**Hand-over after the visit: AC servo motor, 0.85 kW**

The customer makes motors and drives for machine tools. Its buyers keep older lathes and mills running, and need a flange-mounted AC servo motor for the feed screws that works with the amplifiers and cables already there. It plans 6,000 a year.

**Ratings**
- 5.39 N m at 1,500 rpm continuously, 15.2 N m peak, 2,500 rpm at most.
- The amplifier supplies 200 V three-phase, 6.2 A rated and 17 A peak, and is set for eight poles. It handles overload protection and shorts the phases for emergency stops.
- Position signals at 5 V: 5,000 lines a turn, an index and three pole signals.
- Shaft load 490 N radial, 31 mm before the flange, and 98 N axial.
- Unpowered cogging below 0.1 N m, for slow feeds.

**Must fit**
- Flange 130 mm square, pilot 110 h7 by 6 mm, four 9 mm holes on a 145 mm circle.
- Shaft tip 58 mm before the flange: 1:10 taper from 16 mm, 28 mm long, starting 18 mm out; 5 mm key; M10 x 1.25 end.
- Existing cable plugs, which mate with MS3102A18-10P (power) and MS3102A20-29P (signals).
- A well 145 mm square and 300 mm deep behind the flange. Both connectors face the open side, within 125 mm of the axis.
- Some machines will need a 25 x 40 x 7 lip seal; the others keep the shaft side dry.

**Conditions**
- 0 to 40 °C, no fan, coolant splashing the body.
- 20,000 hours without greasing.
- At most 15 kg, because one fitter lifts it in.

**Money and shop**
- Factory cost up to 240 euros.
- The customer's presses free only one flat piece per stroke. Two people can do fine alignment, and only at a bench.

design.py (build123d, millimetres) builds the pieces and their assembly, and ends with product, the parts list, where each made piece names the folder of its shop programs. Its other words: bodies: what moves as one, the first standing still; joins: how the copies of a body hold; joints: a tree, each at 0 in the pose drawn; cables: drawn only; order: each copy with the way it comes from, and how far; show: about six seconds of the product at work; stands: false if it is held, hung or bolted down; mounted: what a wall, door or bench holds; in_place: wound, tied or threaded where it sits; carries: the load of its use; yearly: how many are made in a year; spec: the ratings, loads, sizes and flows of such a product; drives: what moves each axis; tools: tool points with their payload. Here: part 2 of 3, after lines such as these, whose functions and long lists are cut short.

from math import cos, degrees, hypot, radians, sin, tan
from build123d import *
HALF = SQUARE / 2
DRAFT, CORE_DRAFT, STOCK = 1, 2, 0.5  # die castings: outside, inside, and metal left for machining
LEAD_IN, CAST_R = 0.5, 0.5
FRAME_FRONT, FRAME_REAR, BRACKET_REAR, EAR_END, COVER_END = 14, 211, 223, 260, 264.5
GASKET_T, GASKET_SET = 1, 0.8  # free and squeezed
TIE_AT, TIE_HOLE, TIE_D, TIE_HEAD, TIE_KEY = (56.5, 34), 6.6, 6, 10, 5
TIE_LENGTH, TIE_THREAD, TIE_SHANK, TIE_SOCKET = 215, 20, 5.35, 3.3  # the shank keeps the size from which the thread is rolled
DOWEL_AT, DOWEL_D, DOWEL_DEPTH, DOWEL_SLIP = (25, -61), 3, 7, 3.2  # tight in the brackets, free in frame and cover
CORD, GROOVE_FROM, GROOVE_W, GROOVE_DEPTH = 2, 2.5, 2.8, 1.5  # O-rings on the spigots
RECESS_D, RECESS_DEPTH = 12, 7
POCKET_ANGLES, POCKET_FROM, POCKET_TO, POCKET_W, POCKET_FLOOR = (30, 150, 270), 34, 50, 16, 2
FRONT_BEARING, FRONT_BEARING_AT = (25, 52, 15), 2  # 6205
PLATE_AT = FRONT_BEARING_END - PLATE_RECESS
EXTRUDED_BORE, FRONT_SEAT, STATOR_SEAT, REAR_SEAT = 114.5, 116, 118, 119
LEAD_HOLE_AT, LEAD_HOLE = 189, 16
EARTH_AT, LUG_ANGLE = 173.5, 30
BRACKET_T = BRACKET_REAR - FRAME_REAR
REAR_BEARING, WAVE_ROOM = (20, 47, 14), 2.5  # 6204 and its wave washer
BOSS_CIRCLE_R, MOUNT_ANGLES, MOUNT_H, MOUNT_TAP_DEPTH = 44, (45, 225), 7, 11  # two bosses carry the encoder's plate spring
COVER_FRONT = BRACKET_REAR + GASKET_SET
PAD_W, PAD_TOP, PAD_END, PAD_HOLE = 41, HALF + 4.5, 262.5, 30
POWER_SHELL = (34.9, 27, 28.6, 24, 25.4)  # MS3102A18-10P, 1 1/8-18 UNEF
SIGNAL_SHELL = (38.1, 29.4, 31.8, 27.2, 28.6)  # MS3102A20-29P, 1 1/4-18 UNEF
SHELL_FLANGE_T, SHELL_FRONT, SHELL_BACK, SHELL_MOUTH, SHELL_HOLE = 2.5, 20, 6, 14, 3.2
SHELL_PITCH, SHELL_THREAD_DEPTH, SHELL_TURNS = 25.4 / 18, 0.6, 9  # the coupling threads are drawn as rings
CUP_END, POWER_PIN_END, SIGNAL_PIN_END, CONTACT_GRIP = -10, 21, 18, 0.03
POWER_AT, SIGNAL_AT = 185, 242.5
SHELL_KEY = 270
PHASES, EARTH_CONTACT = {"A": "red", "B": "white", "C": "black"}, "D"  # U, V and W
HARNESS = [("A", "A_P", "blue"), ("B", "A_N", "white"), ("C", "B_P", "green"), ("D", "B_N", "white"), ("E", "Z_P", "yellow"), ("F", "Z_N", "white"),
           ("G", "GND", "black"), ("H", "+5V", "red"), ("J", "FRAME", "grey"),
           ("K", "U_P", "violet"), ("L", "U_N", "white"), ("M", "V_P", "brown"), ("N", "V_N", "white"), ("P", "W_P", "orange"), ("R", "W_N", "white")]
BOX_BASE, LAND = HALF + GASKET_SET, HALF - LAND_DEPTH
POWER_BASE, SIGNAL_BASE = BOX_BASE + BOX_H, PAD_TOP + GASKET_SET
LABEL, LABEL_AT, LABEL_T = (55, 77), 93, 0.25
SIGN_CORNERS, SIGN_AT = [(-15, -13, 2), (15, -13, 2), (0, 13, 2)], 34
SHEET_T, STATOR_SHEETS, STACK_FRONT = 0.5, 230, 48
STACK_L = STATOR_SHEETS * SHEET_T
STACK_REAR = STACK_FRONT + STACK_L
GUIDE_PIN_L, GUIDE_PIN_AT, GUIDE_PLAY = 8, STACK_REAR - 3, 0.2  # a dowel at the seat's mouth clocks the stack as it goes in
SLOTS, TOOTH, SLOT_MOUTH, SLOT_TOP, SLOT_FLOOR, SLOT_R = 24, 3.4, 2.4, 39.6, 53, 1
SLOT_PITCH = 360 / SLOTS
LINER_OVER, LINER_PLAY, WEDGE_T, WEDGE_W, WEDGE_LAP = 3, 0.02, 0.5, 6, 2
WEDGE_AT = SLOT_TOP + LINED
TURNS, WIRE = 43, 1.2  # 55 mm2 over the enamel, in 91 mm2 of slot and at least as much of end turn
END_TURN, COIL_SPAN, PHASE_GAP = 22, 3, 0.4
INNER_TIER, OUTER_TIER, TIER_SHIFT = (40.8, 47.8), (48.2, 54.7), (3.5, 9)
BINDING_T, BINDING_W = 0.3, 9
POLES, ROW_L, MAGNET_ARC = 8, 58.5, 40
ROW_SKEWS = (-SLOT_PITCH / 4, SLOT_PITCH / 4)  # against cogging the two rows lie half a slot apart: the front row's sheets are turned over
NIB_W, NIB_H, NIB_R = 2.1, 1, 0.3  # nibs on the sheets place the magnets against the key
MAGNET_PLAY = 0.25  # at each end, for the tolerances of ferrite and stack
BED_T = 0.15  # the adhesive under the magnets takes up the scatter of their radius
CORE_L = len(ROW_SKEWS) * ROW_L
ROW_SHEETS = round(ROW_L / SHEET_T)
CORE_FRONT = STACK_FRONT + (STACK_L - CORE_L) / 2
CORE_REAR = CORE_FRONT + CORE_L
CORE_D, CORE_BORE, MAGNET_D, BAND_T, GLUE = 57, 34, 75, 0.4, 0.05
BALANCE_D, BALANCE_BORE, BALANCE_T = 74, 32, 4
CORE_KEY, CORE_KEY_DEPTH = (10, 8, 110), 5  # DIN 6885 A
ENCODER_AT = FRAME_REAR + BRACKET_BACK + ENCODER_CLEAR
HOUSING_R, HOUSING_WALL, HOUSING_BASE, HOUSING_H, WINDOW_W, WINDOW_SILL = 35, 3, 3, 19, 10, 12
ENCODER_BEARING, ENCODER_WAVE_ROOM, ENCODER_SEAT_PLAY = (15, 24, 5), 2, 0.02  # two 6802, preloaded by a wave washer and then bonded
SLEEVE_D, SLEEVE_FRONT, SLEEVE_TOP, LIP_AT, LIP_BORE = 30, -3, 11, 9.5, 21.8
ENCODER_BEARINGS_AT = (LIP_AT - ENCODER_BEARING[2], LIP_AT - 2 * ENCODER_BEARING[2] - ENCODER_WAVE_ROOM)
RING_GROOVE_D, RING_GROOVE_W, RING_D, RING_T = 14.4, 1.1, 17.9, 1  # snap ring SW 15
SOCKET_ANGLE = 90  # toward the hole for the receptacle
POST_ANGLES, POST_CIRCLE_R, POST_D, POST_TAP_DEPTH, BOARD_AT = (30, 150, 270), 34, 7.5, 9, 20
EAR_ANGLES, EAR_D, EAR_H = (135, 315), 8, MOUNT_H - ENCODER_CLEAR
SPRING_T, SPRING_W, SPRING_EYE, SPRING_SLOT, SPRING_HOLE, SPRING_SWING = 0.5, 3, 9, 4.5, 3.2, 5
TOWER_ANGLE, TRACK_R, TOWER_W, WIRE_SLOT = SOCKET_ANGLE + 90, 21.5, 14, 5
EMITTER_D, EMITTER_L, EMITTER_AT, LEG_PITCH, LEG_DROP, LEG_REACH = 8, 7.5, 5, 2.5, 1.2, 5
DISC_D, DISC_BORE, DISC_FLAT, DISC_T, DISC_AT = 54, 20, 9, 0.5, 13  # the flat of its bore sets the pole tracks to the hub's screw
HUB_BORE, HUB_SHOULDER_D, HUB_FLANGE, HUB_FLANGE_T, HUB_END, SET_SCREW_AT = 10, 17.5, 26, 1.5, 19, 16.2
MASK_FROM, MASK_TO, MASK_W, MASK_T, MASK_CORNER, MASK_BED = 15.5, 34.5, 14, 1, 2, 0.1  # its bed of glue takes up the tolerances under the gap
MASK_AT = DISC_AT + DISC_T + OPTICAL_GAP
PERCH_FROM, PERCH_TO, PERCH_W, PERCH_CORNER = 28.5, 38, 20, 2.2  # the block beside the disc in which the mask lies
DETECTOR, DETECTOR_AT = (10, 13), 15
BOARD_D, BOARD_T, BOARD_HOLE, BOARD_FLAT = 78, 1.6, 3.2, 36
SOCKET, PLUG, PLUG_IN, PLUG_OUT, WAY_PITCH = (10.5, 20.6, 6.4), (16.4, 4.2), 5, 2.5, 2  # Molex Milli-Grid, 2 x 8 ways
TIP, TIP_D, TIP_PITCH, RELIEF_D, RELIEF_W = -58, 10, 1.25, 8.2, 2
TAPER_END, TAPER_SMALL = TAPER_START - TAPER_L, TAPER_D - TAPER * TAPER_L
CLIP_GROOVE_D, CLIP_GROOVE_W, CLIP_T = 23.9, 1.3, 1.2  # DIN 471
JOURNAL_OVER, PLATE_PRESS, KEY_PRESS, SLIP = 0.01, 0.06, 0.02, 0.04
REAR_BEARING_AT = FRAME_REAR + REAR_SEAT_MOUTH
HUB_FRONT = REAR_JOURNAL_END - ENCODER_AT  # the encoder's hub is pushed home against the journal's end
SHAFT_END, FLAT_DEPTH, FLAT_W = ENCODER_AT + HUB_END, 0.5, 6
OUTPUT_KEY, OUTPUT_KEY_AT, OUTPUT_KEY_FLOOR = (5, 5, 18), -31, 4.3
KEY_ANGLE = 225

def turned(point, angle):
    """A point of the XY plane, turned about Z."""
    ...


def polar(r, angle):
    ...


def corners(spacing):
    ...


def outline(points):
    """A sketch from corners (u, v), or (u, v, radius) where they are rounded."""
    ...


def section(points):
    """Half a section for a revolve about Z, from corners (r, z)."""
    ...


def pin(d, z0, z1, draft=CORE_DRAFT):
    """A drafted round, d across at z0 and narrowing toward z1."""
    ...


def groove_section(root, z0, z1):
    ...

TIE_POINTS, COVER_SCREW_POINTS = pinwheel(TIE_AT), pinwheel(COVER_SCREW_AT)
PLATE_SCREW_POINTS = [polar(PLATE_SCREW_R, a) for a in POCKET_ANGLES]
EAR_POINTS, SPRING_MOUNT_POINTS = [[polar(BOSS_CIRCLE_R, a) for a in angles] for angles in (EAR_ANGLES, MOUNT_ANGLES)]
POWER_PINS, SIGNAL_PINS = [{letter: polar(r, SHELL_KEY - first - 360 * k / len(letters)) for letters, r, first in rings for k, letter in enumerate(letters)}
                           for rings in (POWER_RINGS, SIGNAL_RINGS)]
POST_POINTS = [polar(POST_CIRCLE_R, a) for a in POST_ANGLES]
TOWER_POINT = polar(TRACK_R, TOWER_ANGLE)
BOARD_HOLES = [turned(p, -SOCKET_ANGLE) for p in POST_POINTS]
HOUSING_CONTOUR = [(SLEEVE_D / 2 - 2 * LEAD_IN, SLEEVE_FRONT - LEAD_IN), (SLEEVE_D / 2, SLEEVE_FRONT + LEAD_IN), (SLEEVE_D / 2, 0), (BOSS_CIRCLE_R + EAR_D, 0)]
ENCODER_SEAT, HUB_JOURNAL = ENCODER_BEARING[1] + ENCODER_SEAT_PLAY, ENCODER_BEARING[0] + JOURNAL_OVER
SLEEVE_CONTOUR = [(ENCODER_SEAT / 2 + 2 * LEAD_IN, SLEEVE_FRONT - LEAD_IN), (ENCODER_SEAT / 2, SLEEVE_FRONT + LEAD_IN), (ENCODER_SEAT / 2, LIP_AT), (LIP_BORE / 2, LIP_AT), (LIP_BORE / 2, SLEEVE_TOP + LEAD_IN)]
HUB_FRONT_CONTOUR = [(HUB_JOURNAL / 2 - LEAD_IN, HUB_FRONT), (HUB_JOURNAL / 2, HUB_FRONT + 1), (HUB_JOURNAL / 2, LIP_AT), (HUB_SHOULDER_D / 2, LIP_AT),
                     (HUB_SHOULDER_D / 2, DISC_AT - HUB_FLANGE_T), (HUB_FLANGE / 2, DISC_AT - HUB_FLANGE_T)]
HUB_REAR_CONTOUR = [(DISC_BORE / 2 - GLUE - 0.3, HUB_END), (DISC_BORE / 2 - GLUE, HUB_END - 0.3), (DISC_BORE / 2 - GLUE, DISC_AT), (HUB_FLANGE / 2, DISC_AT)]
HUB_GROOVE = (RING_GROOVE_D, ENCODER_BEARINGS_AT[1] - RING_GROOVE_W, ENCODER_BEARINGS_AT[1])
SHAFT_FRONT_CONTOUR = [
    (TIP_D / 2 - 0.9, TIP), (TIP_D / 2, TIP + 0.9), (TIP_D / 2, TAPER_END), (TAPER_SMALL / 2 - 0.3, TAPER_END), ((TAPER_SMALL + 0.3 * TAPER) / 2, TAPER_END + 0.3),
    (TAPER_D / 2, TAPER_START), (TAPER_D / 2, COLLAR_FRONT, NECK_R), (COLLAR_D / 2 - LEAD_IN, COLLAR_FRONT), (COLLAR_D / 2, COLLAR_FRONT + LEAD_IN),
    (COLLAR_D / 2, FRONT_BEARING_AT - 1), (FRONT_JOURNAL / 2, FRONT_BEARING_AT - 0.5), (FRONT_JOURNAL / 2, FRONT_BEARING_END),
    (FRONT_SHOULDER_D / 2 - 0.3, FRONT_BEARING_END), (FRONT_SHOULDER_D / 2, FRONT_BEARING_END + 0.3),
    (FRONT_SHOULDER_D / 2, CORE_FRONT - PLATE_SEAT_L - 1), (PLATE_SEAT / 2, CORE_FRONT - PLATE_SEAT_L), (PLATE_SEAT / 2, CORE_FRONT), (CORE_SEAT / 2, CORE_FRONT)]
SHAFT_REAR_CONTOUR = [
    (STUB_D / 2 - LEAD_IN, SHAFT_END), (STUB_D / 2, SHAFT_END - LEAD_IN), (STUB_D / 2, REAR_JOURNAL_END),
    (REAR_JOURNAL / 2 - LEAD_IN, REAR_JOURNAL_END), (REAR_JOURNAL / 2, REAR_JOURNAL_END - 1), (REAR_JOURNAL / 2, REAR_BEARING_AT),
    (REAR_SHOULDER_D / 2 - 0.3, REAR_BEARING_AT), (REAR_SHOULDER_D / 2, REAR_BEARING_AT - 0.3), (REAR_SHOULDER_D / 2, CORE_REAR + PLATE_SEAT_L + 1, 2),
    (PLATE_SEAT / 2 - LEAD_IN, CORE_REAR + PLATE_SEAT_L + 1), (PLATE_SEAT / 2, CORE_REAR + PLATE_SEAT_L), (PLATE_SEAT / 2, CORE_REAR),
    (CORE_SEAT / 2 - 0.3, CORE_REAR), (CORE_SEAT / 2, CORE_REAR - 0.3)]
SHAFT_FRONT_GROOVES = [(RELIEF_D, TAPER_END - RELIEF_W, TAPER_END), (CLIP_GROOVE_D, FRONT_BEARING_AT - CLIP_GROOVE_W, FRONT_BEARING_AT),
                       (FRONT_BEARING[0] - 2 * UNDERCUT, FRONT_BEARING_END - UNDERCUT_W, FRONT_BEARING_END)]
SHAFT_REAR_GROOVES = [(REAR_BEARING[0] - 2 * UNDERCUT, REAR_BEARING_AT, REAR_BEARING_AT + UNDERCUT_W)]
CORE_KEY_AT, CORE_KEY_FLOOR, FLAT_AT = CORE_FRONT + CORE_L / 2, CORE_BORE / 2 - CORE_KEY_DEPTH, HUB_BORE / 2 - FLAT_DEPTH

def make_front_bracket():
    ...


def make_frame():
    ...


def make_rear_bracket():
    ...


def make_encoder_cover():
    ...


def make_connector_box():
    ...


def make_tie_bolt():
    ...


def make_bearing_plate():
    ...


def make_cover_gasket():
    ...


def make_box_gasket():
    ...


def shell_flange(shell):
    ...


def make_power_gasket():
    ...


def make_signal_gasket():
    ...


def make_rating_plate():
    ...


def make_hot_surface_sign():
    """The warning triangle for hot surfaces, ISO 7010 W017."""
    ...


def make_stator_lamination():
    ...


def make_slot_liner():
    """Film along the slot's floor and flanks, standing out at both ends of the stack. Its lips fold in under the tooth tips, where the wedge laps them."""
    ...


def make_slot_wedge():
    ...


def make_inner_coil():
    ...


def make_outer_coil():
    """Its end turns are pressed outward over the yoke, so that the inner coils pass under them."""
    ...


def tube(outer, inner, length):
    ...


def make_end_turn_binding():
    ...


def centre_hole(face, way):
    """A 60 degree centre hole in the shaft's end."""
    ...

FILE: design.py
def make_shaft():
    with BuildPart() as part:
        revolve(section(centre_hole(TIP, 1) + SHAFT_FRONT_CONTOUR + (centre_hole(SHAFT_END, -1) + SHAFT_REAR_CONTOUR)[::-1]), Axis.Z)
        for root, z0, z1 in SHAFT_FRONT_GROOVES + SHAFT_REAR_GROOVES:
            revolve(groove_section(root, z0, z1), Axis.Z, mode=Mode.SUBTRACT)
        for key, station, floor in ((OUTPUT_KEY, OUTPUT_KEY_AT, OUTPUT_KEY_FLOOR), (CORE_KEY, CORE_KEY_AT, CORE_KEY_FLOOR)):
            with BuildSketch(Plane.YZ.offset(floor)):
                with Locations((0, station)):
                    SlotOverall(key[2], key[0] - KEY_PRESS, rotation=90)
            extrude(amount=key[1], mode=Mode.SUBTRACT)
        with Locations((FLAT_AT + 1, 0, ENCODER_AT + SET_SCREW_AT)):  # flat for the hub's set screw
            Box(2, HUB_BORE, FLAT_W, mode=Mode.SUBTRACT)
    return part.part


def rotor_keyway():
    w, top = CORE_KEY[0] / 2 + SLIP / 2, CORE_KEY_FLOOR + CORE_KEY[1] + 0.3
    return [(0, -w), (top, -w, 0.3), (top, w, 0.3), (0, w)]


def rotor_rim(skin=0):
    """The sheet's outside, with a nib between each two magnets."""
    with BuildSketch() as sketch:
        Circle(CORE_D / 2 + skin)
        with PolarLocations(CORE_D / 2, POLES, ROW_SKEWS[1] + 180 / POLES):
            RectangleRounded(2 * (NIB_H + skin), NIB_W + 2 * skin, NIB_R + skin)
    return sketch.sketch


def make_rotor_lamination():
    with BuildPart() as part:
        with BuildSketch():
            add(rotor_rim())
            Circle(CORE_BORE / 2, mode=Mode.SUBTRACT)
            add(outline(rotor_keyway()), mode=Mode.SUBTRACT)
        extrude(amount=SHEET_T)
    return part.part


def make_balance_plate():
    with BuildPart() as part:
        add(tube(BALANCE_D, BALANCE_BORE, BALANCE_T))
        chamfer(part.edges().filter_by(GeomType.CIRCLE).sort_by(SortBy.RADIUS)[:2].sort_by(Axis.Z)[0], LEAD_IN)
    return part.part


def arc_segment(arc, inside, z0, z1):
    """A piece of the magnets' ring, lying evenly about X."""
    with BuildPart() as part:
        revolve(Rot(0, 0, -arc / 2) * section([(inside, z0), (MAGNET_D / 2, z0), (MAGNET_D / 2, z1), (inside, z1)]), Axis.Z, arc)
    return part.part


def make_magnet_bed():
    with BuildPart() as part:
        with BuildSketch():
            add(rotor_rim(BED_T))
            add(rotor_rim(SLIP / 2), mode=Mode.SUBTRACT)
        extrude(amount=ROW_L)
    return part.part


def make_magnet():
    return arc_segment(MAGNET_ARC, CORE_D / 2 + BED_T, MAGNET_PLAY, ROW_L - MAGNET_PLAY)


def make_pole_filler():
    return arc_segment(360 / POLES - MAGNET_ARC, CORE_D / 2 + NIB_H + BED_T, 0, ROW_L)


def make_rotor_band():
    return tube(MAGNET_D + 2 * BAND_T, MAGNET_D, CORE_L)


# ---------------------------------------------------------------- encoder

def radial(start, end, width, angle, corner):
    """A rounded rectangle that reaches from one radius to another."""
    return Rot(0, 0, angle) * outline([(start, -width / 2, corner), (end, -width / 2, corner), (end, width / 2, corner), (start, width / 2, corner)])


MASK_FLOOR = MASK_AT - MASK_BED
MASK_POCKET = (PERCH_FROM - 2 * PERCH_CORNER, MASK_TO + GLUE, MASK_W + 2 * GLUE)  # from, to, width


def housing_casting():
    """The encoder housing as it leaves the die, which parts under its base."""
    sleeve_r, seat_r, lip_r, floor = SLEEVE_D / 2 + STOCK, ENCODER_SEAT / 2 - STOCK, LIP_BORE / 2 - STOCK, LIP_AT - STOCK
    with BuildPart() as part:
        revolve(section([
            (lip_r - 0.1, floor), (seat_r - 0.3, floor, 0.5), (seat_r + 0.2, SLEEVE_FRONT), (sleeve_r - 0.1, SLEEVE_FRONT), (sleeve_r, -STOCK), (HOUSING_R + 0.4, -STOCK), (HOUSING_R, HOUSING_H),
            (HOUSING_R - HOUSING_WALL + 0.4, HOUSING_H), (HOUSING_R - HOUSING_WALL - 0.2, HOUSING_BASE, 1), (SLEEVE_D / 2 + 0.3, HOUSING_BASE, 1), (SLEEVE_D / 2, SLEEVE_TOP), (lip_r + 0.1, SLEEVE_TOP)]), Axis.Z)
        extrude(Pos(0, 0, HOUSING_H + 1) * radial(HOUSING_R - 6, HOUSING_R + 3, WINDOW_W, KEY_ANGLE, 1), amount=WINDOW_SILL - HOUSING_H - 1, taper=CORE_DRAFT, mode=Mode.SUBTRACT)  # for the set screw's key
        for angle in EAR_ANGLES:
            extrude(Pos(0, 0, -STOCK) * radial(HOUSING_R - HOUSING_WALL - 1, BOSS_CIRCLE_R + EAR_D / 2 + 1, EAR_D + 2, angle, 4), amount=HOUSING_BASE + STOCK, taper=3)
        with Locations(*EAR_POINTS):
            add(pin(EAR_D, HOUSING_BASE - 1, EAR_H + STOCK))
        with Locations(*POST_POINTS):
            add(pin(POST_D + 1, -STOCK, BOARD_AT + STOCK, 1.5))
        extrude(Pos(0, 0, HOUSING_BASE - 1) * radial(ENCODER_SEAT / 2 + 0.5, PERCH_FROM + 2, TOWER_W, TOWER_ANGLE, 1), amount=SLEEVE_TOP - HOUSING_BASE + 1, taper=CORE_DRAFT)
        extrude(Pos(0, 0, -STOCK) * radial(PERCH_FROM - STOCK, PERCH_TO + STOCK, PERCH_W + 2 * STOCK, TOWER_ANGLE, 1.5), amount=HOUSING_H + STOCK, taper=1.5)
        start, end, width = MASK_POCKET
        extrude(Pos(0, 0, HOUSING_H) * radial(start, end - 0.3, width - 0.6, TOWER_ANGLE, PERCH_CORNER), amount=MASK_FLOOR + STOCK - HOUSING_H, taper=3, mode=Mode.SUBTRACT)
        extrude(Pos(0, 0, HOUSING_H + 1) * radial(TRACK_R - 2.5, PERCH_TO + 4, WIRE_SLOT + 0.5, TOWER_ANGLE, 1), amount=HOUSING_BASE - HOUSING_H - 1, taper=CORE_DRAFT, mode=Mode.SUBTRACT)  # for the emitter's leads
        with Locations(TOWER_POINT):
            add(pin(EMITTER_D - STOCK, SLEEVE_TOP, EMITTER_AT + STOCK), mode=Mode.SUBTRACT)
    return part.part


def make_encoder_housing():
    with BuildPart() as part:
        add(housing_casting())
        revolve(section(HOUSING_CONTOUR + [(HOUSING_CONTOUR[-1][0], HOUSING_CONTOUR[0][1])]), Axis.Z, mode=Mode.SUBTRACT)
        revolve(section(SLEEVE_CONTOUR + [(0, SLEEVE_CONTOUR[-1][1]), (0, SLEEVE_CONTOUR[0][1])]), Axis.Z, mode=Mode.SUBTRACT)
        split(bisect_by=Plane.XY.offset(BOARD_AT), keep=Keep.BOTTOM)
        extrude(Pos(0, 0, MASK_FLOOR) * radial(*MASK_POCKET, TOWER_ANGLE, PERCH_CORNER), amount=HOUSING_H, mode=Mode.SUBTRACT)
        with Locations((*TOWER_POINT, SLEEVE_TOP)):
            Hole(EMITTER_D / 2, SLEEVE_TOP - EMITTER_AT)
        with Locations(*[(*p, BOARD_AT) for p in POST_POINTS]):
            Hole(3 / 2, POST_TAP_DEPTH)  # M3
        with Locations(*[(*p, EAR_H + STOCK) for p in EAR_POINTS]):
            CounterBoreHole(3 / 2, EAR_D / 2, STOCK)  # faced, M3
    return part.part


def make_encoder_hub():
    """The encoder's hollow shaft. Its steel grows with warmth nearly as the disc's glass does."""
    with BuildPart() as part:
        revolve(section([(HUB_BORE / 2, HUB_END), (HUB_BORE / 2, HUB_FRONT + LEAD_IN), (HUB_BORE / 2 + LEAD_IN, HUB_FRONT)] + HUB_FRONT_CONTOUR + HUB_REAR_CONTOUR[::-1]), Axis.Z)
        revolve(groove_section(*HUB_GROOVE), Axis.Z, mode=Mode.SUBTRACT)
        with Locations((DISC_FLAT - GLUE, 0, DISC_AT)):
            Box(DISC_BORE, DISC_BORE, HUB_END, align=(Align.MIN, Align.CENTER, Align.MIN), mode=Mode.SUBTRACT)
        with BuildSketch(Plane.YZ):
            with Locations((0, SET_SCREW_AT)):
                Circle(3 / 2)  # M3
        extrude(amount=DISC_BORE, mode=Mode.SUBTRACT)
    return part.part


def make_plate_spring():
    """A flat ring: two eyes hold the encoder's ears, and two slots, by which the pole signals are trimmed, lie on the bracket's bosses."""
    arcs = [Edge.make_circle(BOSS_CIRCLE_R, Plane.XY, a - SPRING_SWING, a + SPRING_SWING) for a in MOUNT_ANGLES]
    with BuildPart() as part:
        with BuildSketch() as sketch:
            Circle(BOSS_CIRCLE_R + SPRING_W / 2)
            Circle(BOSS_CIRCLE_R - SPRING_W / 2, mode=Mode.SUBTRACT)
            with Locations(*EAR_POINTS):
                Circle(EAR_D / 2)
            for arc in arcs:
                SlotArc(arc, SPRING_EYE)
            fillet([v for v in sketch.vertices() if abs(abs(hypot(v.X, v.Y) - BOSS_CIRCLE_R) - SPRING_W / 2) < 1e-4 and min(abs(v.X), abs(v.Y)) > 1], 2)
            with Locations(*EAR_POINTS):
                Circle(SPRING_HOLE / 2, mode=Mode.SUBTRACT)
            for arc in arcs:
                SlotArc(arc, SPRING_SLOT, mode=Mode.SUBTRACT)
        extrude(amount=SPRING_T)
    return part.part


def make_encoder_disc():
    with BuildPart() as part:
        with BuildSketch():
            Circle(DISC_D / 2)
            with BuildSketch(mode=Mode.SUBTRACT):
                Circle(DISC_BORE / 2)
                with Locations((DISC_FLAT, 0)):
                    Rectangle(DISC_BORE, DISC_BORE, align=(Align.MIN, Align.CENTER), mode=Mode.SUBTRACT)
        extrude(amount=DISC_T)
    return part.part


def make_encoder_mask():
    """It reaches in over the disc along -X; its tail lies between the flanks of a pocket."""
    half = [(MASK_FROM - TRACK_R, MASK_W / 2), (MASK_TO - TRACK_R - MASK_CORNER, MASK_W / 2), (MASK_TO - TRACK_R, MASK_W / 2 - MASK_CORNER)]
    with BuildPart() as part:
        extrude(outline([(x, -y) for x, y in half] + half[::-1]), amount=MASK_T)
    return part.part


def make_emitter():
    """A can with a collimating lens; its two legs are bent toward +X."""
    with BuildPart() as part:
        r = EMITTER_D / 2 - GLUE
        revolve(section([(0, 0), (r, 0), (r, EMITTER_L - 1.5), (r - 0.6, EMITTER_L - 1.5), (r - 1.2, EMITTER_L, 1.5), (0, EMITTER_L)]), Axis.Z)
        leg = section([(-0.25, 0), (-0.25, -LEG_DROP - 0.25), (LEG_REACH, -LEG_DROP - 0.25), (LEG_REACH, -LEG_DROP + 0.25), (0.25, -LEG_DROP + 0.25), (0.25, 0)])
        for side in (1, -1):
            extrude(Pos(0, side * LEG_PITCH / 2) * leg, amount=0.25, both=True)
    return part.part


def make_detector():
    with BuildPart() as part:
        with BuildSketch():
            RectangleRounded(*DETECTOR, 0.5)
        extrude(amount=BOARD_AT - DETECTOR_AT)
    return part.part


def make_encoder_board():
    with BuildPart() as part:
        with BuildSketch():
            Circle(BOARD_D / 2)
            with Locations((BOARD_FLAT, 0)):
                Rectangle(BOARD_D, BOARD_D, align=(Align.MIN, Align.CENTER), mode=Mode.SUBTRACT)
            with Locations(*BOARD_HOLES):
                Circle(BOARD_HOLE / 2, mode=Mode.SUBTRACT)
        extrude(amount=BOARD_T)
    return part.part


def plug_profile(play):
    """The plug's section, with the rib that keys it."""
    with BuildSketch(Plane.YZ) as sketch:
        with Locations((0, SOCKET[2] / 2)):
            Rectangle(PLUG[0] + play, PLUG[1] + play)
            Rectangle(3 + play, SOCKET[2] / 2, align=(Align.CENTER, Align.MIN))
    return sketch.sketch


def make_board_socket():
    """Its mouth lies at x = 0 and faces +X."""
    with BuildPart() as part:
        Box(*SOCKET, align=(Align.MAX, Align.CENTER, Align.MIN))
        extrude(plug_profile(-CONTACT_GRIP), amount=-PLUG_IN, mode=Mode.SUBTRACT)
    return part.part


def make_harness_plug():
    with BuildPart() as part:
        extrude(Pos(-PLUG_IN, 0) * plug_profile(0), amount=PLUG_IN + PLUG_OUT)
    return part.part


# ---------------------------------------------------------------- receptacles and standard parts

def receptacle(shell):
    """The shell, with the key in its mouth."""
    _, _, thread, mouth, barrel = shell
    top = SHELL_FLANGE_T + SHELL_FRONT
    rings = [(thread / 2 - depth, top - 3.5 - (turn + part) * SHELL_PITCH) for turn in range(SHELL_TURNS) for part, depth in ((0, 0), (0.4, SHELL_THREAD_DEPTH), (0.8, 0))]
    with BuildPart() as part:
        extrude(shell_flange(shell), amount=SHELL_FLANGE_T)
        Hole(mouth / 2 + 0.3)
        revolve(section([(mouth / 2, -SHELL_BACK), (barrel / 2 - 0.3, -SHELL_BACK), (barrel / 2, -SHELL_BACK + 0.3), (barrel / 2, 1), (thread / 2 - 0.9, 1), (thread / 2 - 0.9, SHELL_FLANGE_T + 2),
                         (thread / 2, SHELL_FLANGE_T + 3), *rings[::-1], (thread / 2, top - 3), (thread / 2 - 1, top - 2), (thread / 2 - 1, top, 0.4), (mouth / 2, top, 0.4)]), Axis.Z)
        with Locations((*polar(mouth / 2, SHELL_KEY), top - SHELL_MOUTH)):
            Box(2, 2, SHELL_MOUTH - 1.5, align=(Align.CENTER, Align.CENTER, Align.MIN))
    return part.part


def insert(shell, pins, pin_d):
    """The rubber that holds the contacts in a shell."""
    with BuildPart() as part:
        with BuildSketch(Plane.XY.offset(-SHELL_BACK)):
            Circle((shell[3] + CONTACT_GRIP) / 2)
            with Locations(*pins.values()):
                Circle((pin_d - CONTACT_GRIP) / 2, mode=Mode.SUBTRACT)
        extrude(amount=SHELL_BACK + SHELL_FLANGE_T + SHELL_FRONT - SHELL_MOUTH)
    return part.part


def contact(d, end):
    """A pin with its solder cup."""
    with BuildPart() as part:
        revolve(section([(0, CUP_END), (d / 2, CUP_END), (d / 2, end, d / 2 - 0.1), (0, end)]), Axis.Z)
    return part.part


POWER_PIN_D, SIGNAL_PIN_D = 2.4, 1.6  # contact sizes 12 and 16


def make_power_receptacle():
    return receptacle(POWER_SHELL)


def make_signal_receptacle():
    return receptacle(SIGNAL_SHELL)


BUSH_L, BUSH_WALL, BUSH_RIM, BUSH_GRIP, BUSH_LIP, BUSH_PRESS = 8.2, 1.5, 1, 5.9, 0.6, 0.1


def make_lead_bush():
    """Its lip springs out under the frame's wall."""
    r = (LEAD_HOLE + BUSH_PRESS) / 2
    with BuildPart() as part:
        revolve(section([(r - BUSH_WALL, -BUSH_L), (r - LEAD_IN, -BUSH_L), (r + BUSH_LIP, -BUSH_GRIP), (r, -BUSH_GRIP), (r, 0),
                         (r + BUSH_RIM, 0), (r + BUSH_RIM, 1), (r - BUSH_WALL, 1, 0.8)]), Axis.Z)
    return part.part


LUG_T, LUG_REACH, LUG_BARREL = 0.8, 12, 3.4


def make_earth_lug():
    with BuildPart() as part:
        with BuildSketch():
            Circle(4)
            Rectangle(LUG_REACH, LUG_BARREL - 0.4, align=(Align.MIN, Align.CENTER))
            Circle(4.3 / 2, mode=Mode.SUBTRACT)
        extrude(amount=LUG_T)
        with BuildSketch(Plane.YZ.offset(LUG_REACH)):
            with Locations((0, LUG_BARREL / 2 + 0.1)):
                Circle(LUG_BARREL / 2)
        extrude(amount=-5)
    return part.part


def shank(d, length):
    return [(0, -length), (0.39 * d, -length), (d / 2, -length + 0.12 * d), (d / 2, 0)]


def cap_screw(d, length):
    """ISO 4762."""
    head, key = {4: (7, 3)}[d]
    with BuildPart() as part:
        revolve(section(shank(d, length) + [(head / 2, 0), (head / 2, 0.9 * d), (0.45 * head, d), (0, d)]), Axis.Z)
        with BuildSketch(Plane.XY.offset(d)):
            RegularPolygon(key / 2, 6, major_radius=False)
        extrude(amount=-0.55 * d, mode=Mode.SUBTRACT)
    return part.part


def pan_screw(d, length):
    """ISO 7045."""
    head, high = {3: (5.6, 2.4), 4: (8, 3.1), 5: (9.5, 3.7)}[d]
    with BuildPart() as part:
        revolve(section(shank(d, length) + [(head / 2, 0), (head / 2, high, 0.55 * high), (0, high)]), Axis.Z)
        with BuildSketch(Plane.XY.offset(high)):
            Rectangle(0.55 * head, 0.2 * d)
            Rectangle(0.2 * d, 0.55 * head)
        extrude(amount=-0.55 * high, mode=Mode.SUBTRACT)
    return part.part


SET_SCREW_L, WASHER_M3, WASHER_M4, SPRING_WASHER, TOOTHED_WASHER = 4, (7, 3.2, 0.5), (9, 4.3, 0.8), (9, 4.3, 0.5), (8, 4.3, 0.5)


def make_set_screw():
    with BuildPart() as part:
        revolve(section(shank(3, SET_SCREW_L) + [(0, 0)]), Axis.Z)
        with BuildSketch():
            RegularPolygon(1.5 / 2, 6, major_radius=False)
        extrude(amount=-1.6, mode=Mode.SUBTRACT)
    return part.part


def make_toothed_washer():
    outside, bore, thickness = TOOTHED_WASHER  # its twisted teeth are drawn flat
    with BuildPart() as part:
        add(tube(outside, bore, thickness))
        with PolarLocations(outside / 2, 8):
            Box(1.8, 1.2, 4 * thickness, mode=Mode.SUBTRACT)
    return part.part


def make_cover_washer():
    """Its teeth point inward, where the small head of a cap screw presses them."""
    outside, bore, thickness = TOOTHED_WASHER
    with BuildPart() as part:
        add(tube(outside, bore, thickness))
        with PolarLocations(bore / 2, 8):
            Box(1.8, 0.8, 4 * thickness, mode=Mode.SUBTRACT)
    return part.part


def dowel(length):
    with BuildPart() as part:
        Cylinder(DOWEL_D / 2, length, align=(Align.CENTER, Align.CENTER, Align.MIN))
        chamfer(part.edges().filter_by(GeomType.CIRCLE), 0.4)
    return part.part


def parallel_key(key):
    """Standing on x = 0 and lying along Z."""
    with BuildPart() as part:
        with BuildSketch(Plane.YZ):
            SlotOverall(key[2], key[0], rotation=90)
        extrude(amount=key[1])
        chamfer(part.faces().sort_by(Axis.X)[0].edges(), 0.3)
    return part.part


def bearing_ring(bearing, outer):
    """The row of balls is drawn as a bead on the inner ring, which runs in the outer ring's raceway."""
    bore, outside, width = bearing
    depth = (outside - bore) / 2
    parting = bore + 0.64 * depth
    with BuildPart() as part:
        add(tube(outside, parting + 0.045 * depth, width) if outer else tube(parting, bore, width))
        chamfer(part.edges().filter_by(GeomType.CIRCLE).group_by(SortBy.RADIUS)[-1 if outer else 0], 0.3)
        with Locations((0, 0, width / 2)):
            Torus(parting / 2 - 0.06 * depth, 0.19 * depth + 0.05 * outer, mode=Mode.SUBTRACT if outer else Mode.ADD)
    return part.part


def make_circlip():
    with BuildPart() as part:
        with BuildSketch():
            with Locations((-0.6, 0)):
                Circle(CLIP_GROOVE_D / 2 + 2.4)
            with Locations((CLIP_GROOVE_D / 2 + 2.2, 2.9), (CLIP_GROOVE_D / 2 + 2.2, -2.9)):
                Circle(2.1)
                Circle(1, mode=Mode.SUBTRACT)
            Circle(CLIP_GROOVE_D / 2, mode=Mode.SUBTRACT)
            Rectangle(CLIP_GROOVE_D, 2, align=(Align.MIN, Align.CENTER), mode=Mode.SUBTRACT)
        extrude(amount=CLIP_T)
    return part.part


def make_snap_ring():
    with BuildPart() as part:
        add(tube(RING_D, RING_GROOVE_D, RING_T))
        Box(RING_D, 2, 4 * RING_T, align=(Align.MIN, Align.CENTER, Align.CENTER), mode=Mode.SUBTRACT)
    return part.part


WAVE, ENCODER_WAVE, WAVE_PRESS = (46.2, 36, 0.5), (23.6, 20.5, 0.3), 0.15  # outside, bore, thickness


def wave_washer(size, room):
    """Three waves, drawn a little into the two faces that it presses."""
    *diameters, thickness = size
    swing = (room + 2 * WAVE_PRESS - thickness) / 2
    rims = [Edge.make_spline([Vector(*polar(d / 2, a), swing * (1 + cos(radians(3 * a)))) for a in range(0, 360, 10)], periodic=True) for d in diameters[::-1]]
    with BuildPart() as part:
        add(Solid.extrude(Face.make_surface_from_curves(*rims), (0, 0, thickness)))
    return part.part


def o_ring(seat):
    with BuildPart() as part:
        Torus(seat / 2 - GROOVE_DEPTH + CORD / 2, CORD / 2)
    return part.part


# ---------------------------------------------------------------- places

def at(station, turn=0, point=(0, 0)):
    """A place on the motor's axis, or at a point beside it."""
    return Location(Plane((0, station, HALF), x_dir=(-1, 0, 0), z_dir=(0, 1, 0))) * Pos(*point) * Rot(0, 0, turn)


def on_top(station, height, point=(0, 0)):
    return Pos(point[0], station + point[1], HALF + height)


FORWARD = Rot(180, 0, 0)
GASKET_SINK = (GASKET_T - GASKET_SET) / 2
STACK_MIDDLE = STACK_FRONT + STACK_L / 2
BOARD_TOP = ENCODER_AT + BOARD_AT + BOARD_T
COILS = SLOTS // 2
COIL_ANGLES = [(2 * k + COIL_SPAN / 2) * SLOT_PITCH for k in range(COILS)]
MAGNET_PLACES = [(CORE_FRONT + row * ROW_L, KEY_ANGLE + skew + pole * 360 / POLES) for row, skew in enumerate(ROW_SKEWS) for pole in range(POLES)]
ROW_PLACES = [at(CORE_FRONT + ROW_L, KEY_ANGLE) * side for side in (FORWARD, Location())]  # both rows reach out from the core's middle
FRONT_DOWEL_L, REAR_DOWEL_L = 12, 24
LUG_AT, SPRING_TOP = LAND + TOOTHED_WASHER[2], ENCODER_AT + EAR_H + SPRING_T

if __name__ == "__main__":
    stator_lamination, rotor_lamination, liner, wedge = make_stator_lamination(), make_rotor_lamination(), make_slot_liner(), make_slot_wedge()
    inner_coil, outer_coil, binding = make_inner_coil(), make_outer_coil(), make_end_turn_binding()
    magnet, filler, balance_plate = make_magnet(), make_pole_filler(), make_balance_plate()
    power_contact, signal_contact = contact(POWER_PIN_D, POWER_PIN_END), contact(SIGNAL_PIN_D, SIGNAL_PIN_END)
    assembly = Compound(children=[
        at(0) * make_front_bracket(),  # Front bracket-1
        at(FRAME_FRONT) * make_frame(),  # Frame-1
        at(FRAME_REAR) * make_rear_bracket(),  # Rear bracket-1
        at(COVER_FRONT) * make_encoder_cover(),  # Encoder cover-1
        at(BRACKET_REAR - GASKET_SINK) * make_cover_gasket(),  # Cover gasket-1
        at(FRAME_FRONT + GROOVE_FROM + GROOVE_W / 2) * o_ring(FRONT_SEAT),  # Front O-ring-1
        at(FRAME_REAR - GROOVE_FROM - GROOVE_W / 2) * o_ring(REAR_SEAT),  # Rear O-ring-1
        at(FRAME_FRONT - FRONT_DOWEL_L / 2, 0, DOWEL_AT) * dowel(FRONT_DOWEL_L),  # Front dowel-1
        at(FRAME_REAR + (BRACKET_T - REAR_DOWEL_L) / 2, 0, DOWEL_AT) * dowel(REAR_DOWEL_L),  # Rear dowel-1
        *[at(RECESS_DEPTH, 0, p) * FORWARD * make_tie_bolt() for p in TIE_POINTS],  # Tie bolt
        at(EAR_END, 0, COVER_SCREW_POINTS[0]) * make_cover_washer(),  # Cover washer-1
        *[at(EAR_END + TOOTHED_WASHER[2] * (k == 0), 0, p) * cap_screw(4, 45) for k, p in enumerate(COVER_SCREW_POINTS)],  # Cover screw
        on_top(LABEL_AT, HALF) * make_rating_plate(),  # Rating plate-1
        on_top(SIGN_AT, HALF) * make_hot_surface_sign(),  # Hot surface sign-1

        *[at(STACK_FRONT + k * SHEET_T) * stator_lamination for k in range(STATOR_SHEETS)],  # Stator lamination
        *[at(STACK_FRONT - LINER_OVER, k * SLOT_PITCH) * liner for k in range(SLOTS)],  # Slot liner
        *[at(STACK_MIDDLE, k * SLOT_PITCH) * Pos(WEDGE_AT, 0) * Rot(0, 90, 0) * wedge for k in range(SLOTS)],  # Slot wedge
        *[at(STACK_MIDDLE, a) * outer_coil for a in COIL_ANGLES[0::2]],  # Outer coil
        *[at(STACK_MIDDLE, a) * inner_coil for a in COIL_ANGLES[1::2]],  # Inner coil
        *[at(s) * binding for s in (STACK_FRONT - END_TURN + 2, STACK_REAR + END_TURN - 2 - BINDING_W)],  # End turn binding
        on_top(GUIDE_PIN_AT, -HALF) * dowel(GUIDE_PIN_L),  # Guide pin-1

        at(0, KEY_ANGLE) * make_shaft(),  # Shaft-1
        at(OUTPUT_KEY_AT, KEY_ANGLE) * Pos(OUTPUT_KEY_FLOOR, 0) * parallel_key(OUTPUT_KEY),  # Output key-1
        at(CORE_KEY_AT, KEY_ANGLE) * Pos(CORE_KEY_FLOOR, 0) * parallel_key(CORE_KEY),  # Core key-1
        *[place * Pos(0, 0, k * SHEET_T) * rotor_lamination for place, ks in zip(ROW_PLACES, (range(ROW_SHEETS)[::-1], range(ROW_SHEETS))) for k in ks],  # Rotor lamination
        at(CORE_FRONT) * FORWARD * balance_plate,  # Balance plate-1
        at(CORE_REAR) * balance_plate,  # Balance plate-2
        *[place * make_magnet_bed() for place in ROW_PLACES],  # Magnet bed
        *[at(s, a) * magnet for s, a in MAGNET_PLACES],  # Magnet
        *[at(s, a + 180 / POLES) * filler for s, a in MAGNET_PLACES],  # Pole filler
        at(CORE_FRONT) * make_rotor_band(),  # Rotor band-1

        at(FRONT_BEARING_AT) * bearing_ring(FRONT_BEARING, False),  # Front bearing inner-1
        at(FRONT_BEARING_AT) * bearing_ring(FRONT_BEARING, True),  # Front bearing outer-1
        at(FRONT_BEARING_AT - CLIP_T) * make_circlip(),  # Circlip-1
        at(PLATE_AT) * make_bearing_plate(),  # Bearing plate-1
        *[at(POCKET_FLOOR, 0, p) * FORWARD * pan_screw(5, 20) for p in PLATE_SCREW_POINTS],  # Plate screw
        at(REAR_BEARING_AT) * bearing_ring(REAR_BEARING, False),  # Rear bearing inner-1
        at(REAR_BEARING_AT) * bearing_ring(REAR_BEARING, True),  # Rear bearing outer-1
        at(REAR_BEARING_AT + REAR_BEARING[2] - WAVE_PRESS) * wave_washer(WAVE, WAVE_ROOM),  # Wave washer-1

        on_top(LEAD_HOLE_AT, LAND) * make_lead_bush(),  # Lead bush-1
        on_top(POWER_AT, HALF - GASKET_SINK) * make_box_gasket(),  # Box gasket-1
        on_top(POWER_AT, BOX_BASE) * make_connector_box(),  # Connector box-1
        on_top(POWER_AT, POWER_BASE - GASKET_SET - GASKET_SINK) * make_power_gasket(),  # Power gasket-1
        on_top(POWER_AT, POWER_BASE) * make_power_receptacle(),  # Power receptacle-1
        on_top(POWER_AT, POWER_BASE) * insert(POWER_SHELL, POWER_PINS, POWER_PIN_D),  # Power insert-1
        *[on_top(POWER_AT, POWER_BASE, p) * power_contact for p in POWER_PINS.values()],  # Power contact
        *[on_top(POWER_AT, POWER_BASE + SHELL_FLANGE_T, p) * tube(*WASHER_M3) for p in corners(POWER_SHELL[1])],  # Power washer

        *[on_top(POWER_AT, POWER_BASE + SHELL_FLANGE_T + WASHER_M3[2], p) * pan_screw(3, 30) for p in corners(POWER_SHELL[1])],  # Power screw
        on_top(EARTH_AT, LAND) * make_toothed_washer(),  # Toothed washer-1
        on_top(EARTH_AT, LUG_AT) * Rot(0, 0, LUG_ANGLE) * make_earth_lug(),  # Earth lug-1
        on_top(EARTH_AT, LUG_AT + LUG_T) * tube(*SPRING_WASHER),  # Earth washer-1
        on_top(EARTH_AT, LUG_AT + LUG_T + SPRING_WASHER[2]) * pan_screw(4, 8),  # Earth screw-1

        at(ENCODER_AT) * make_encoder_housing(),  # Encoder housing-1
        *[at(ENCODER_AT + z) * bearing_ring(ENCODER_BEARING, False) for z in ENCODER_BEARINGS_AT],  # Encoder bearing inner
        *[at(ENCODER_AT + z) * bearing_ring(ENCODER_BEARING, True) for z in ENCODER_BEARINGS_AT],  # Encoder bearing outer
        at(ENCODER_AT + ENCODER_BEARINGS_AT[0] - ENCODER_WAVE_ROOM - WAVE_PRESS) * wave_washer(ENCODER_WAVE, ENCODER_WAVE_ROOM),  # Encoder wave washer-1
        at(ENCODER_AT + ENCODER_BEARINGS_AT[1] - RING_T) * make_snap_ring(),  # Snap ring-1
        at(ENCODER_AT + EAR_H) * make_plate_spring(),  # Plate spring-1
        *[at(SPRING_TOP, 0, p) * pan_screw(3, 6) for p in EAR_POINTS],  # Ear screw
        *[at(SPRING_TOP, 0, p) * tube(*WASHER_M4) for p in SPRING_MOUNT_POINTS],  # Housing washer
        *[at(SPRING_TOP + WASHER_M4[2], 0, p) * cap_screw(4, 10) for p in SPRING_MOUNT_POINTS],  # Housing screw
        at(ENCODER_AT + EMITTER_AT, TOWER_ANGLE, TOWER_POINT) * make_emitter(),  # Emitter-1
        at(ENCODER_AT + MASK_AT, TOWER_ANGLE, TOWER_POINT) * make_encoder_mask(),  # Encoder mask-1
        at(ENCODER_AT, KEY_ANGLE) * make_encoder_hub(),  # Encoder hub-1
        at(ENCODER_AT + SET_SCREW_AT, KEY_ANGLE) * Pos(FLAT_AT + SET_SCREW_L, 0) * Rot(0, 90, 0) * make_set_screw(),  # Set screw-1
        at(ENCODER_AT + DISC_AT, KEY_ANGLE) * make_encoder_disc(),  # Encoder disc-1
        at(ENCODER_AT + DETECTOR_AT, TOWER_ANGLE, TOWER_POINT) * make_detector(),  # Detector-1
        at(ENCODER_AT + BOARD_AT, SOCKET_ANGLE) * make_encoder_board(),  # Encoder board-1
        *[at(BOARD_TOP, 0, p) * pan_screw(3, 8) for p in POST_POINTS],  # Board screw
        at(BOARD_TOP, SOCKET_ANGLE, polar(BOARD_FLAT, SOCKET_ANGLE)) * make_board_socket(),  # Board socket-1
        at(BOARD_TOP, SOCKET_ANGLE, polar(BOARD_FLAT, SOCKET_ANGLE)) * make_harness_plug(),  # Harness plug-1
        on_top(SIGNAL_AT, PAD_TOP - GASKET_SINK) * make_signal_gasket(),  # Signal gasket-1
        on_top(SIGNAL_AT, SIGNAL_BASE) * make_signal_receptacle(),  # Signal receptacle-1
        on_top(SIGNAL_AT, SIGNAL_BASE) * insert(SIGNAL_SHELL, SIGNAL_PINS, SIGNAL_PIN_D),  # Signal insert-1
        *[on_top(SIGNAL_AT, SIGNAL_BASE, p) * signal_contact for p in SIGNAL_PINS.values()],  # Signal contact
        *[on_top(SIGNAL_AT, SIGNAL_BASE + SHELL_FLANGE_T, p) * pan_screw(3, 10) for p in corners(SIGNAL_SHELL[1])],  # Signal screw
    ])


# ---------------------------------------------------------------- wiring

def spot(point, station):
    return Vector(-point[0], station, HALF + point[1])


def lead(d, finish, points):
    """A wire along straight runs, with bends of a little over three diameters."""
    runs = [(b - a).normalized() for a, b in zip(points, points[1:])]
    through = [(points[0], runs[0])]
    for corner, before, after in zip(points[1:], runs, runs[1:]):
        reach = 3.3 * d * tan(radians(before.get_angle(after)) / 2)
        through += [(corner - before * reach, before), (corner + after * reach, after)]
    through.append((points[-1], runs[-1]))
    return {"d": d, "finish": finish, "through": [["stator", [round(v, 3) for v in p], [round(v, 4) for v in way]] for p, way in through]}


COIL_END, LINK_R, LINK_RISE, LINK_STEP = STACK_REAR + END_TURN, 46.5, 5.4, 1.6
FIRST_COILS = (3, 2, 4)  # where phases U, V and W begin


def coil_tail(k, side, rise=0):
    """The start (side -1) or finish (1) of coil k, on or behind its end turn."""
    tier = INNER_TIER if k % 2 else OUTER_TIER
    return spot(polar(sum(tier) / 2, COIL_ANGLES[k % COILS] + 12 * side), COIL_END + rise)


def link(a, b, side):
    """Sleeved wire from the finish of coil a to a tail of coil b."""
    rise, start = LINK_RISE + LINK_STEP * (a % 3), COIL_ANGLES[a % COILS] + 12
    sweep = (b - a) * 2 * SLOT_PITCH + 12 * side - 12
    between = [spot(polar(LINK_R, start + sweep * f), COIL_END + rise) for f in ((0.25, 0.5, 0.75) if b - a > 1 else ())]
    return lead(1.5, "#e8d9a0 plastic", [coil_tail(a, 1), coil_tail(a, 1, rise), *between, coil_tail(b, side, rise), coil_tail(b, side)])


def above(x, y, height):
    """A point over the frame, measured from the power receptacle's axis."""
    return Vector(x, POWER_AT + y, HALF + height)


LOOP_R, LOOP_RISE, LOOP_STEP, LOOP_LEAD, LOOP_SWEEP = (53, 33), 14, 3, 25, 60


def phase_lead(phase, contact_letter):
    """From its cup through the bush to its first coil. A loop behind the end turns lets the receptacle be lifted 60 for the soldering iron."""
    (x, y), k, cup = POWER_PINS[contact_letter], FIRST_COILS[phase], POWER_BASE + CUP_END
    tail, way, rise = COIL_ANGLES[k] - 12, 1 if x > 0 else -1, LOOP_RISE + LOOP_STEP * phase
    down = [above(x, y, cup), above(x, y, cup - 3), above(x, LEAD_HOLE_AT - POWER_AT + 0.6 * y, LAND - 1), above(x, LEAD_HOLE_AT - POWER_AT + 0.6 * y, LOOP_R[0] + 1)]
    first, far = 90 + way * LOOP_LEAD, tail + way * LOOP_SWEEP
    steps = round(abs(far - first) / LOOP_LEAD)
    loop = [spot(polar(r, a), COIL_END + rise) for r, a in (*[(LOOP_R[0], first + (far - first) * n / steps) for n in range(steps + 1)], *[(LOOP_R[1], a) for a in (far, (far + tail) / 2, tail)])]
    return lead(2, f"{PHASES[contact_letter]} plastic", [*down, *loop, coil_tail(k, -1, 7), coil_tail(k, -1)])


def earth_lead():
    """From the lug once round the inside of the box, with as much slack, and up to its cup."""
    (x, y), cup, low = POWER_PINS[EARTH_CONTACT], POWER_BASE + CUP_END, LUG_AT + LUG_BARREL / 2 + 0.1
    along = [above(u, EARTH_AT - POWER_AT + v, low) for u, v in (polar(LUG_REACH + out, LUG_ANGLE) for out in (0, 6))]
    return lead(2, "green plastic", [*along, *[above(*polar(13.5, a), low + 2) for a in (35, 80, 125, 170, 222)], above(x, y, low + 2), above(x, y, cup)])


def signal_wire(way):
    """From its contact to its way in the plug. A loop beside the encoder lets the receptacle be held aside while the plug is pushed in."""
    letter, _, colour = HARNESS[way]
    (x, y), (column, row) = SIGNAL_PINS[letter], divmod(way, 2)
    outer, inner, lane = 56 - 1.1 * row, 46 + 1.1 * row, SIGNAL_AT + 1.1 * column
    across, station = (3.5 - column) * WAY_PITCH, BOARD_TOP + SOCKET[2] / 2 + (0.5 - row) * WAY_PITCH
    return lead(0.9, f"{colour} plastic", [spot((-x, SIGNAL_BASE + CUP_END), SIGNAL_AT + y), spot((-x, outer), SIGNAL_AT + y),
                                          *[spot(polar(r, a), lane) for r, a in ((outer, 118), (outer, 142), (inner, 142), (inner, 118))],
                                          *[spot(turned((u, across), SOCKET_ANGLE), station) for u in (inner, BOARD_FLAT + PLUG_OUT)]])


EMITTER_PAD_R = 36.3


def emitter_wire(side, finish):
    leg, pad = [turned((r, side * LEG_PITCH / 2), TOWER_ANGLE) for r in (TRACK_R + LEG_REACH, EMITTER_PAD_R)]
    low = ENCODER_AT + EMITTER_AT - LEG_DROP
    return lead(0.9, finish, [spot(leg, low), spot(pad, low), spot(pad, ENCODER_AT + BOARD_AT)])


# ---------------------------------------------------------------- product

def copies(name, count):
    return [f"{name}-{k + 1}" for k in range(count)]


def made(folder, material, finish, **more):
    return {"folder": folder, "material": material, "finish": finish, **more}


def bought(name, material, finish, **more):
    return {"bought": name, "material": material, "finish": finish, **more}


def tapped(d, pitch, start, end):
    return {"male": False, "d": d, "pitch": pitch, "from": list(start), "to": list(end)}


def put(names, way, travel):
    return {"put": [names] if isinstance(names, str) else names, "from": way, "travel": travel}


def outward(angle):
    return [-cos(radians(angle)), 0, sin(radians(angle))]


FRONT, REAR, ABOVE, BELOW = [0, -1, 0], [0, 1, 0], [0, 0, 1], [0, 0, -1]
STATOR, ROTOR = copies("Stator lamination", STATOR_SHEETS), copies("Rotor lamination", len(ROW_SKEWS) * ROW_SHEETS)
LINERS, WEDGES = copies("Slot liner", SLOTS), copies("Slot wedge", SLOTS)
OUTER_COILS, INNER_COILS = copies("Outer coil", COILS // 2), copies("Inner coil", COILS // 2)
COIL_IN_SLOT = {(2 * k + side) % SLOTS: (OUTER_COILS, INNER_COILS)[k % 2][k // 2] for k in range(COILS) for side in (0, COIL_SPAN)}
MAGNETS, FILLERS, BEDS = copies("Magnet", len(MAGNET_PLACES)), copies("Pole filler", len(MAGNET_PLACES)), copies("Magnet bed", len(ROW_SKEWS))
ENCODER_INNERS, ENCODER_OUTERS = copies("Encoder bearing inner", 2), copies("Encoder bearing outer", 2)
POWER_CONTACTS, SIGNAL_CONTACTS = copies("Power contact", len(POWER_PINS)), copies("Signal contact", len(SIGNAL_PINS))
GLOSS_BLACK, OLIVE = "black paint", "#6f7355 paint"
MAGNET_WIRE = f"enamelled copper winding wire, class F, {TURNS} turns of {WIRE} mm, 200 V 6.2 A"
ROTOR_RESIN = "epoxy potting resin, class F"  # one resin beds the magnets and fills the gaps between them
ENCODER_BALL_BEARING = "ball bearing 6802 C3, 15 x 24 x 5"  # the wider clearance leaves play once the thin inner ring is pressed on the hub
POWER_PLUG, SIGNAL_PLUG = "receptacle MS3102A18-10P, 4 pins, 500 V 23 A", "receptacle MS3102A20-29P, 17 pins, 13 A"

product = {
    "name": "AC servo motor",
    "yearly": 6000,
    "pieces": {
        "Front bracket": made("front_bracket", "aluminium A380", GLOSS_BLACK),  # flange face, pilot, seats and the joint faces of frame and brackets are masked and stay bright
        "Frame": made("frame", "aluminium 6063-T6", GLOSS_BLACK),
        "Rear bracket": made("rear_bracket", "aluminium A380", GLOSS_BLACK, threads=[tapped(TIE_D, 1, (*p, 0), (*p, BRACKET_T)) for p in TIE_POINTS]),
        "Encoder cover": made("encoder_cover", "aluminium A380", GLOSS_BLACK),
        "Connector box": made("connector_box", "aluminium A380", GLOSS_BLACK),
        "Tie bolt": made("tie_bolt", "bolt steel 23MnB4", "blackened steel", threads=[{"male": True, "d": TIE_D, "pitch": 1, "from": [0, 0, TIE_THREAD - TIE_LENGTH], "to": [0, 0, -TIE_LENGTH]}]),
        "Bearing plate": made("bearing_plate", "mild steel S235", "zinc steel"),
        "Shaft": made("shaft", "steel C45", "steel", threads=[{"male": True, "d": TIP_D, "pitch": TIP_PITCH, "from": [0, 0, TAPER_END - RELIEF_W], "to": [0, 0, TIP]}]),
        "Stator lamination": made("stator_lamination", "electrical steel M400-50A", "steel"),
        "Rotor lamination": made("rotor_lamination", "electrical steel M400-50A", "steel"),  # from a strip of its own, not out of the stator's bore: a die here frees one piece a stroke
        "Slot liner": made("slot_liner", "PET", "white plastic"),  # class F wants the film faced with fleece
        "Slot wedge": made("slot_wedge", "PET", "#e8d9a0 plastic"),
        "Balance plate": made("balance_plate", "brass C260", "brass"),
        "Encoder housing": made("encoder_housing", "aluminium A380", "aluminium"),
        "Encoder hub": made("encoder_hub", "stainless steel 420", "steel"),
        "Plate spring": made("plate_spring", "stainless spring steel 301", "steel"),
        "Encoder board": made("encoder_board", "FR4", "green plastic"),
        "Cover gasket": made("cover_gasket", "rubber NBR", "black rubber"),
        "Box gasket": made("box_gasket", "rubber NBR", "black rubber"),
        "Power gasket": made("power_gasket", "rubber NBR", "black rubber"),
        "Signal gasket": made("signal_gasket", "rubber NBR", "black rubber"),
        "Rating plate": made("rating_plate", "PET", "white plastic"),
        "Hot surface sign": made("hot_surface_sign", "PET", "yellow plastic"),
        "Outer coil": bought(MAGNET_WIRE, "copper", "copper", grams=156),
        "Inner coil": bought(MAGNET_WIRE, "copper", "copper", grams=151),
        "End turn binding": bought("glass binding tape 9 x 0.15, two layers", "glass fibre", "white plastic", grams=2),
        "Magnet": bought("ferrite arc magnet Y30H-2, 75 x 57.3 x 58, 40 degrees", "ferrite", "dark grey", grams=57),
        "Magnet bed": bought(ROTOR_RESIN, "epoxy resin", "#b98a3c plastic", grams=2),
        "Pole filler": bought(ROTOR_RESIN, "epoxy resin", "#b98a3c plastic", grams=2),
        "Rotor band": bought("glass banding tape with epoxy, three layers", "glass fibre", "#d8cf9a plastic", grams=21),
        "Front bearing inner": {"bought": "BEARING 6205"},  # all bearings are sealed and greased for life; their seals are not drawn
        "Front bearing outer": {"bought": "BEARING 6205"},
        "Rear bearing inner": {"bought": "BEARING 6204"},
        "Rear bearing outer": {"bought": "BEARING 6204"},
        "Encoder bearing inner": bought(ENCODER_BALL_BEARING, "bearing steel 100Cr6", "steel"),
        "Encoder bearing outer": bought(ENCODER_BALL_BEARING, "bearing steel 100Cr6", "steel"),
        "Encoder wave washer": bought("wave spring washer for a 24 bearing, 20 N", "spring steel", "blackened steel", flexible=True),
        "Snap ring": bought("snap ring SW 15 x 1", "spring steel", "blackened steel", flexible=True),
        "Circlip": bought("circlip DIN 471 25 x 1.2", "spring steel", "blackened steel", flexible=True),
        "Wave washer": bought("wave spring washer for a 47 bearing, 4.1 high when free, 130 N at 2.5", "spring steel", "blackened steel", flexible=True),
        "Output key": bought("parallel key DIN 6885 A 5x5x18", "steel C45", "steel"),
        "Core key": bought("parallel key DIN 6885 A 10x8x110", "steel C45", "steel"),
        "Front O-ring": {"bought": f"ORING {FRONT_SEAT - 2 * GROOVE_DEPTH:g}x{CORD}"},
        "Rear O-ring": {"bought": f"ORING {REAR_SEAT - 2 * GROOVE_DEPTH:g}x{CORD}"},
        "Front dowel": {"bought": f"ISO2338 {DOWEL_D}x{FRONT_DOWEL_L}"},
        "Rear dowel": {"bought": f"ISO2338 {DOWEL_D}x{REAR_DOWEL_L}"},
        "Cover screw": {"bought": "ISO4762 M4x45", "finish": "blackened steel"},
        "Plate screw": {"bought": "ISO7045 M5x20", "finish": "blackened steel"},
        "Power screw": {"bought": "ISO7045 M3x30", "finish": "brass"},
        "Power washer": {"bought": "ISO7089 M3", "finish": "brass"},
        "Signal screw": {"bought": "ISO7045 M3x10", "finish": "brass"},
        "Earth screw": {"bought": "ISO7045 M4x8"},
        "Earth washer": {"bought": "DIN137 M4"},
        "Toothed washer": bought("toothed lock washer DIN 6797 A M4", "spring steel", "zinc steel"),
        "Cover washer": bought("toothed lock washer DIN 6797 J M4", "spring steel", "zinc steel"),  # earths the cover through its paint
        "Guide pin": {"bought": f"ISO2338 {DOWEL_D}x{GUIDE_PIN_L}"},
        "Ear screw": {"bought": "ISO7045 M3x6"},
        "Housing screw": {"bought": "ISO4762 M4x10"},
        "Housing washer": {"bought": "ISO7089 M4"},
        "Board screw": {"bought": "ISO7045 M3x8"},
        "Set screw": {"bought": f"ISO4026 M3x{SET_SCREW_L}"},
        "Power receptacle": bought(POWER_PLUG, "aluminium", OLIVE, grams=16),
        "Power insert": bought(POWER_PLUG, "rubber CR", "black rubber", grams=8),
        "Power contact": bought(POWER_PLUG, "brass", "silver", grams=1),
        "Signal receptacle": bought(SIGNAL_PLUG, "aluminium", OLIVE, grams=19),
        "Signal insert": bought(SIGNAL_PLUG, "rubber CR", "black rubber", grams=10),
        "Signal contact": bought(SIGNAL_PLUG, "brass", "silver", grams=0.5),
        "Lead bush": bought("open grommet for a 16 hole", "rubber NBR", "black rubber"),
        "Earth lug": bought("ring terminal M4, 1.25 mm2, tinned", "copper", "silver"),
        "Encoder disc": bought("glass code disc, 5000 lines with index and 8-pole tracks", "glass", "clear"),
        "Encoder mask": bought("glass reticle for the code disc", "glass", "clear"),
        "Emitter": bought("collimated infrared LED, 880 nm, 1.5 V 25 mA, to 110 C", "brass", "nickel", grams=1),
        "Detector": bought("photodiode array with current amplifiers, 8 channels, 5 V, 400 kHz, to 125 C", "epoxy resin", "black plastic", grams=1),
        "Board socket": bought("connector socket Molex Milli-Grid 87833-1620, 16 ways, 2 A, to 105 C", "PA6-GF30", "black plastic", grams=1),
        "Harness plug": bought("connector plug Molex Milli-Grid 51110-1651, keyed, 16 ways, 2 A, to 105 C", "PBT-GF30", "black plastic", grams=1),
    },
    "bodies": {
        "stator": ["Frame-1"],
        "rotor": ["Shaft-1", "Output key-1", "Core key-1", *ROTOR, *copies("Balance plate", 2), *BEDS, *MAGNETS, *FILLERS, "Rotor band-1", "Front bearing inner-1",
                  "Rear bearing inner-1", "Circlip-1", "Encoder hub-1", *ENCODER_INNERS, "Snap ring-1", "Set screw-1", "Encoder disc-1"],
    },
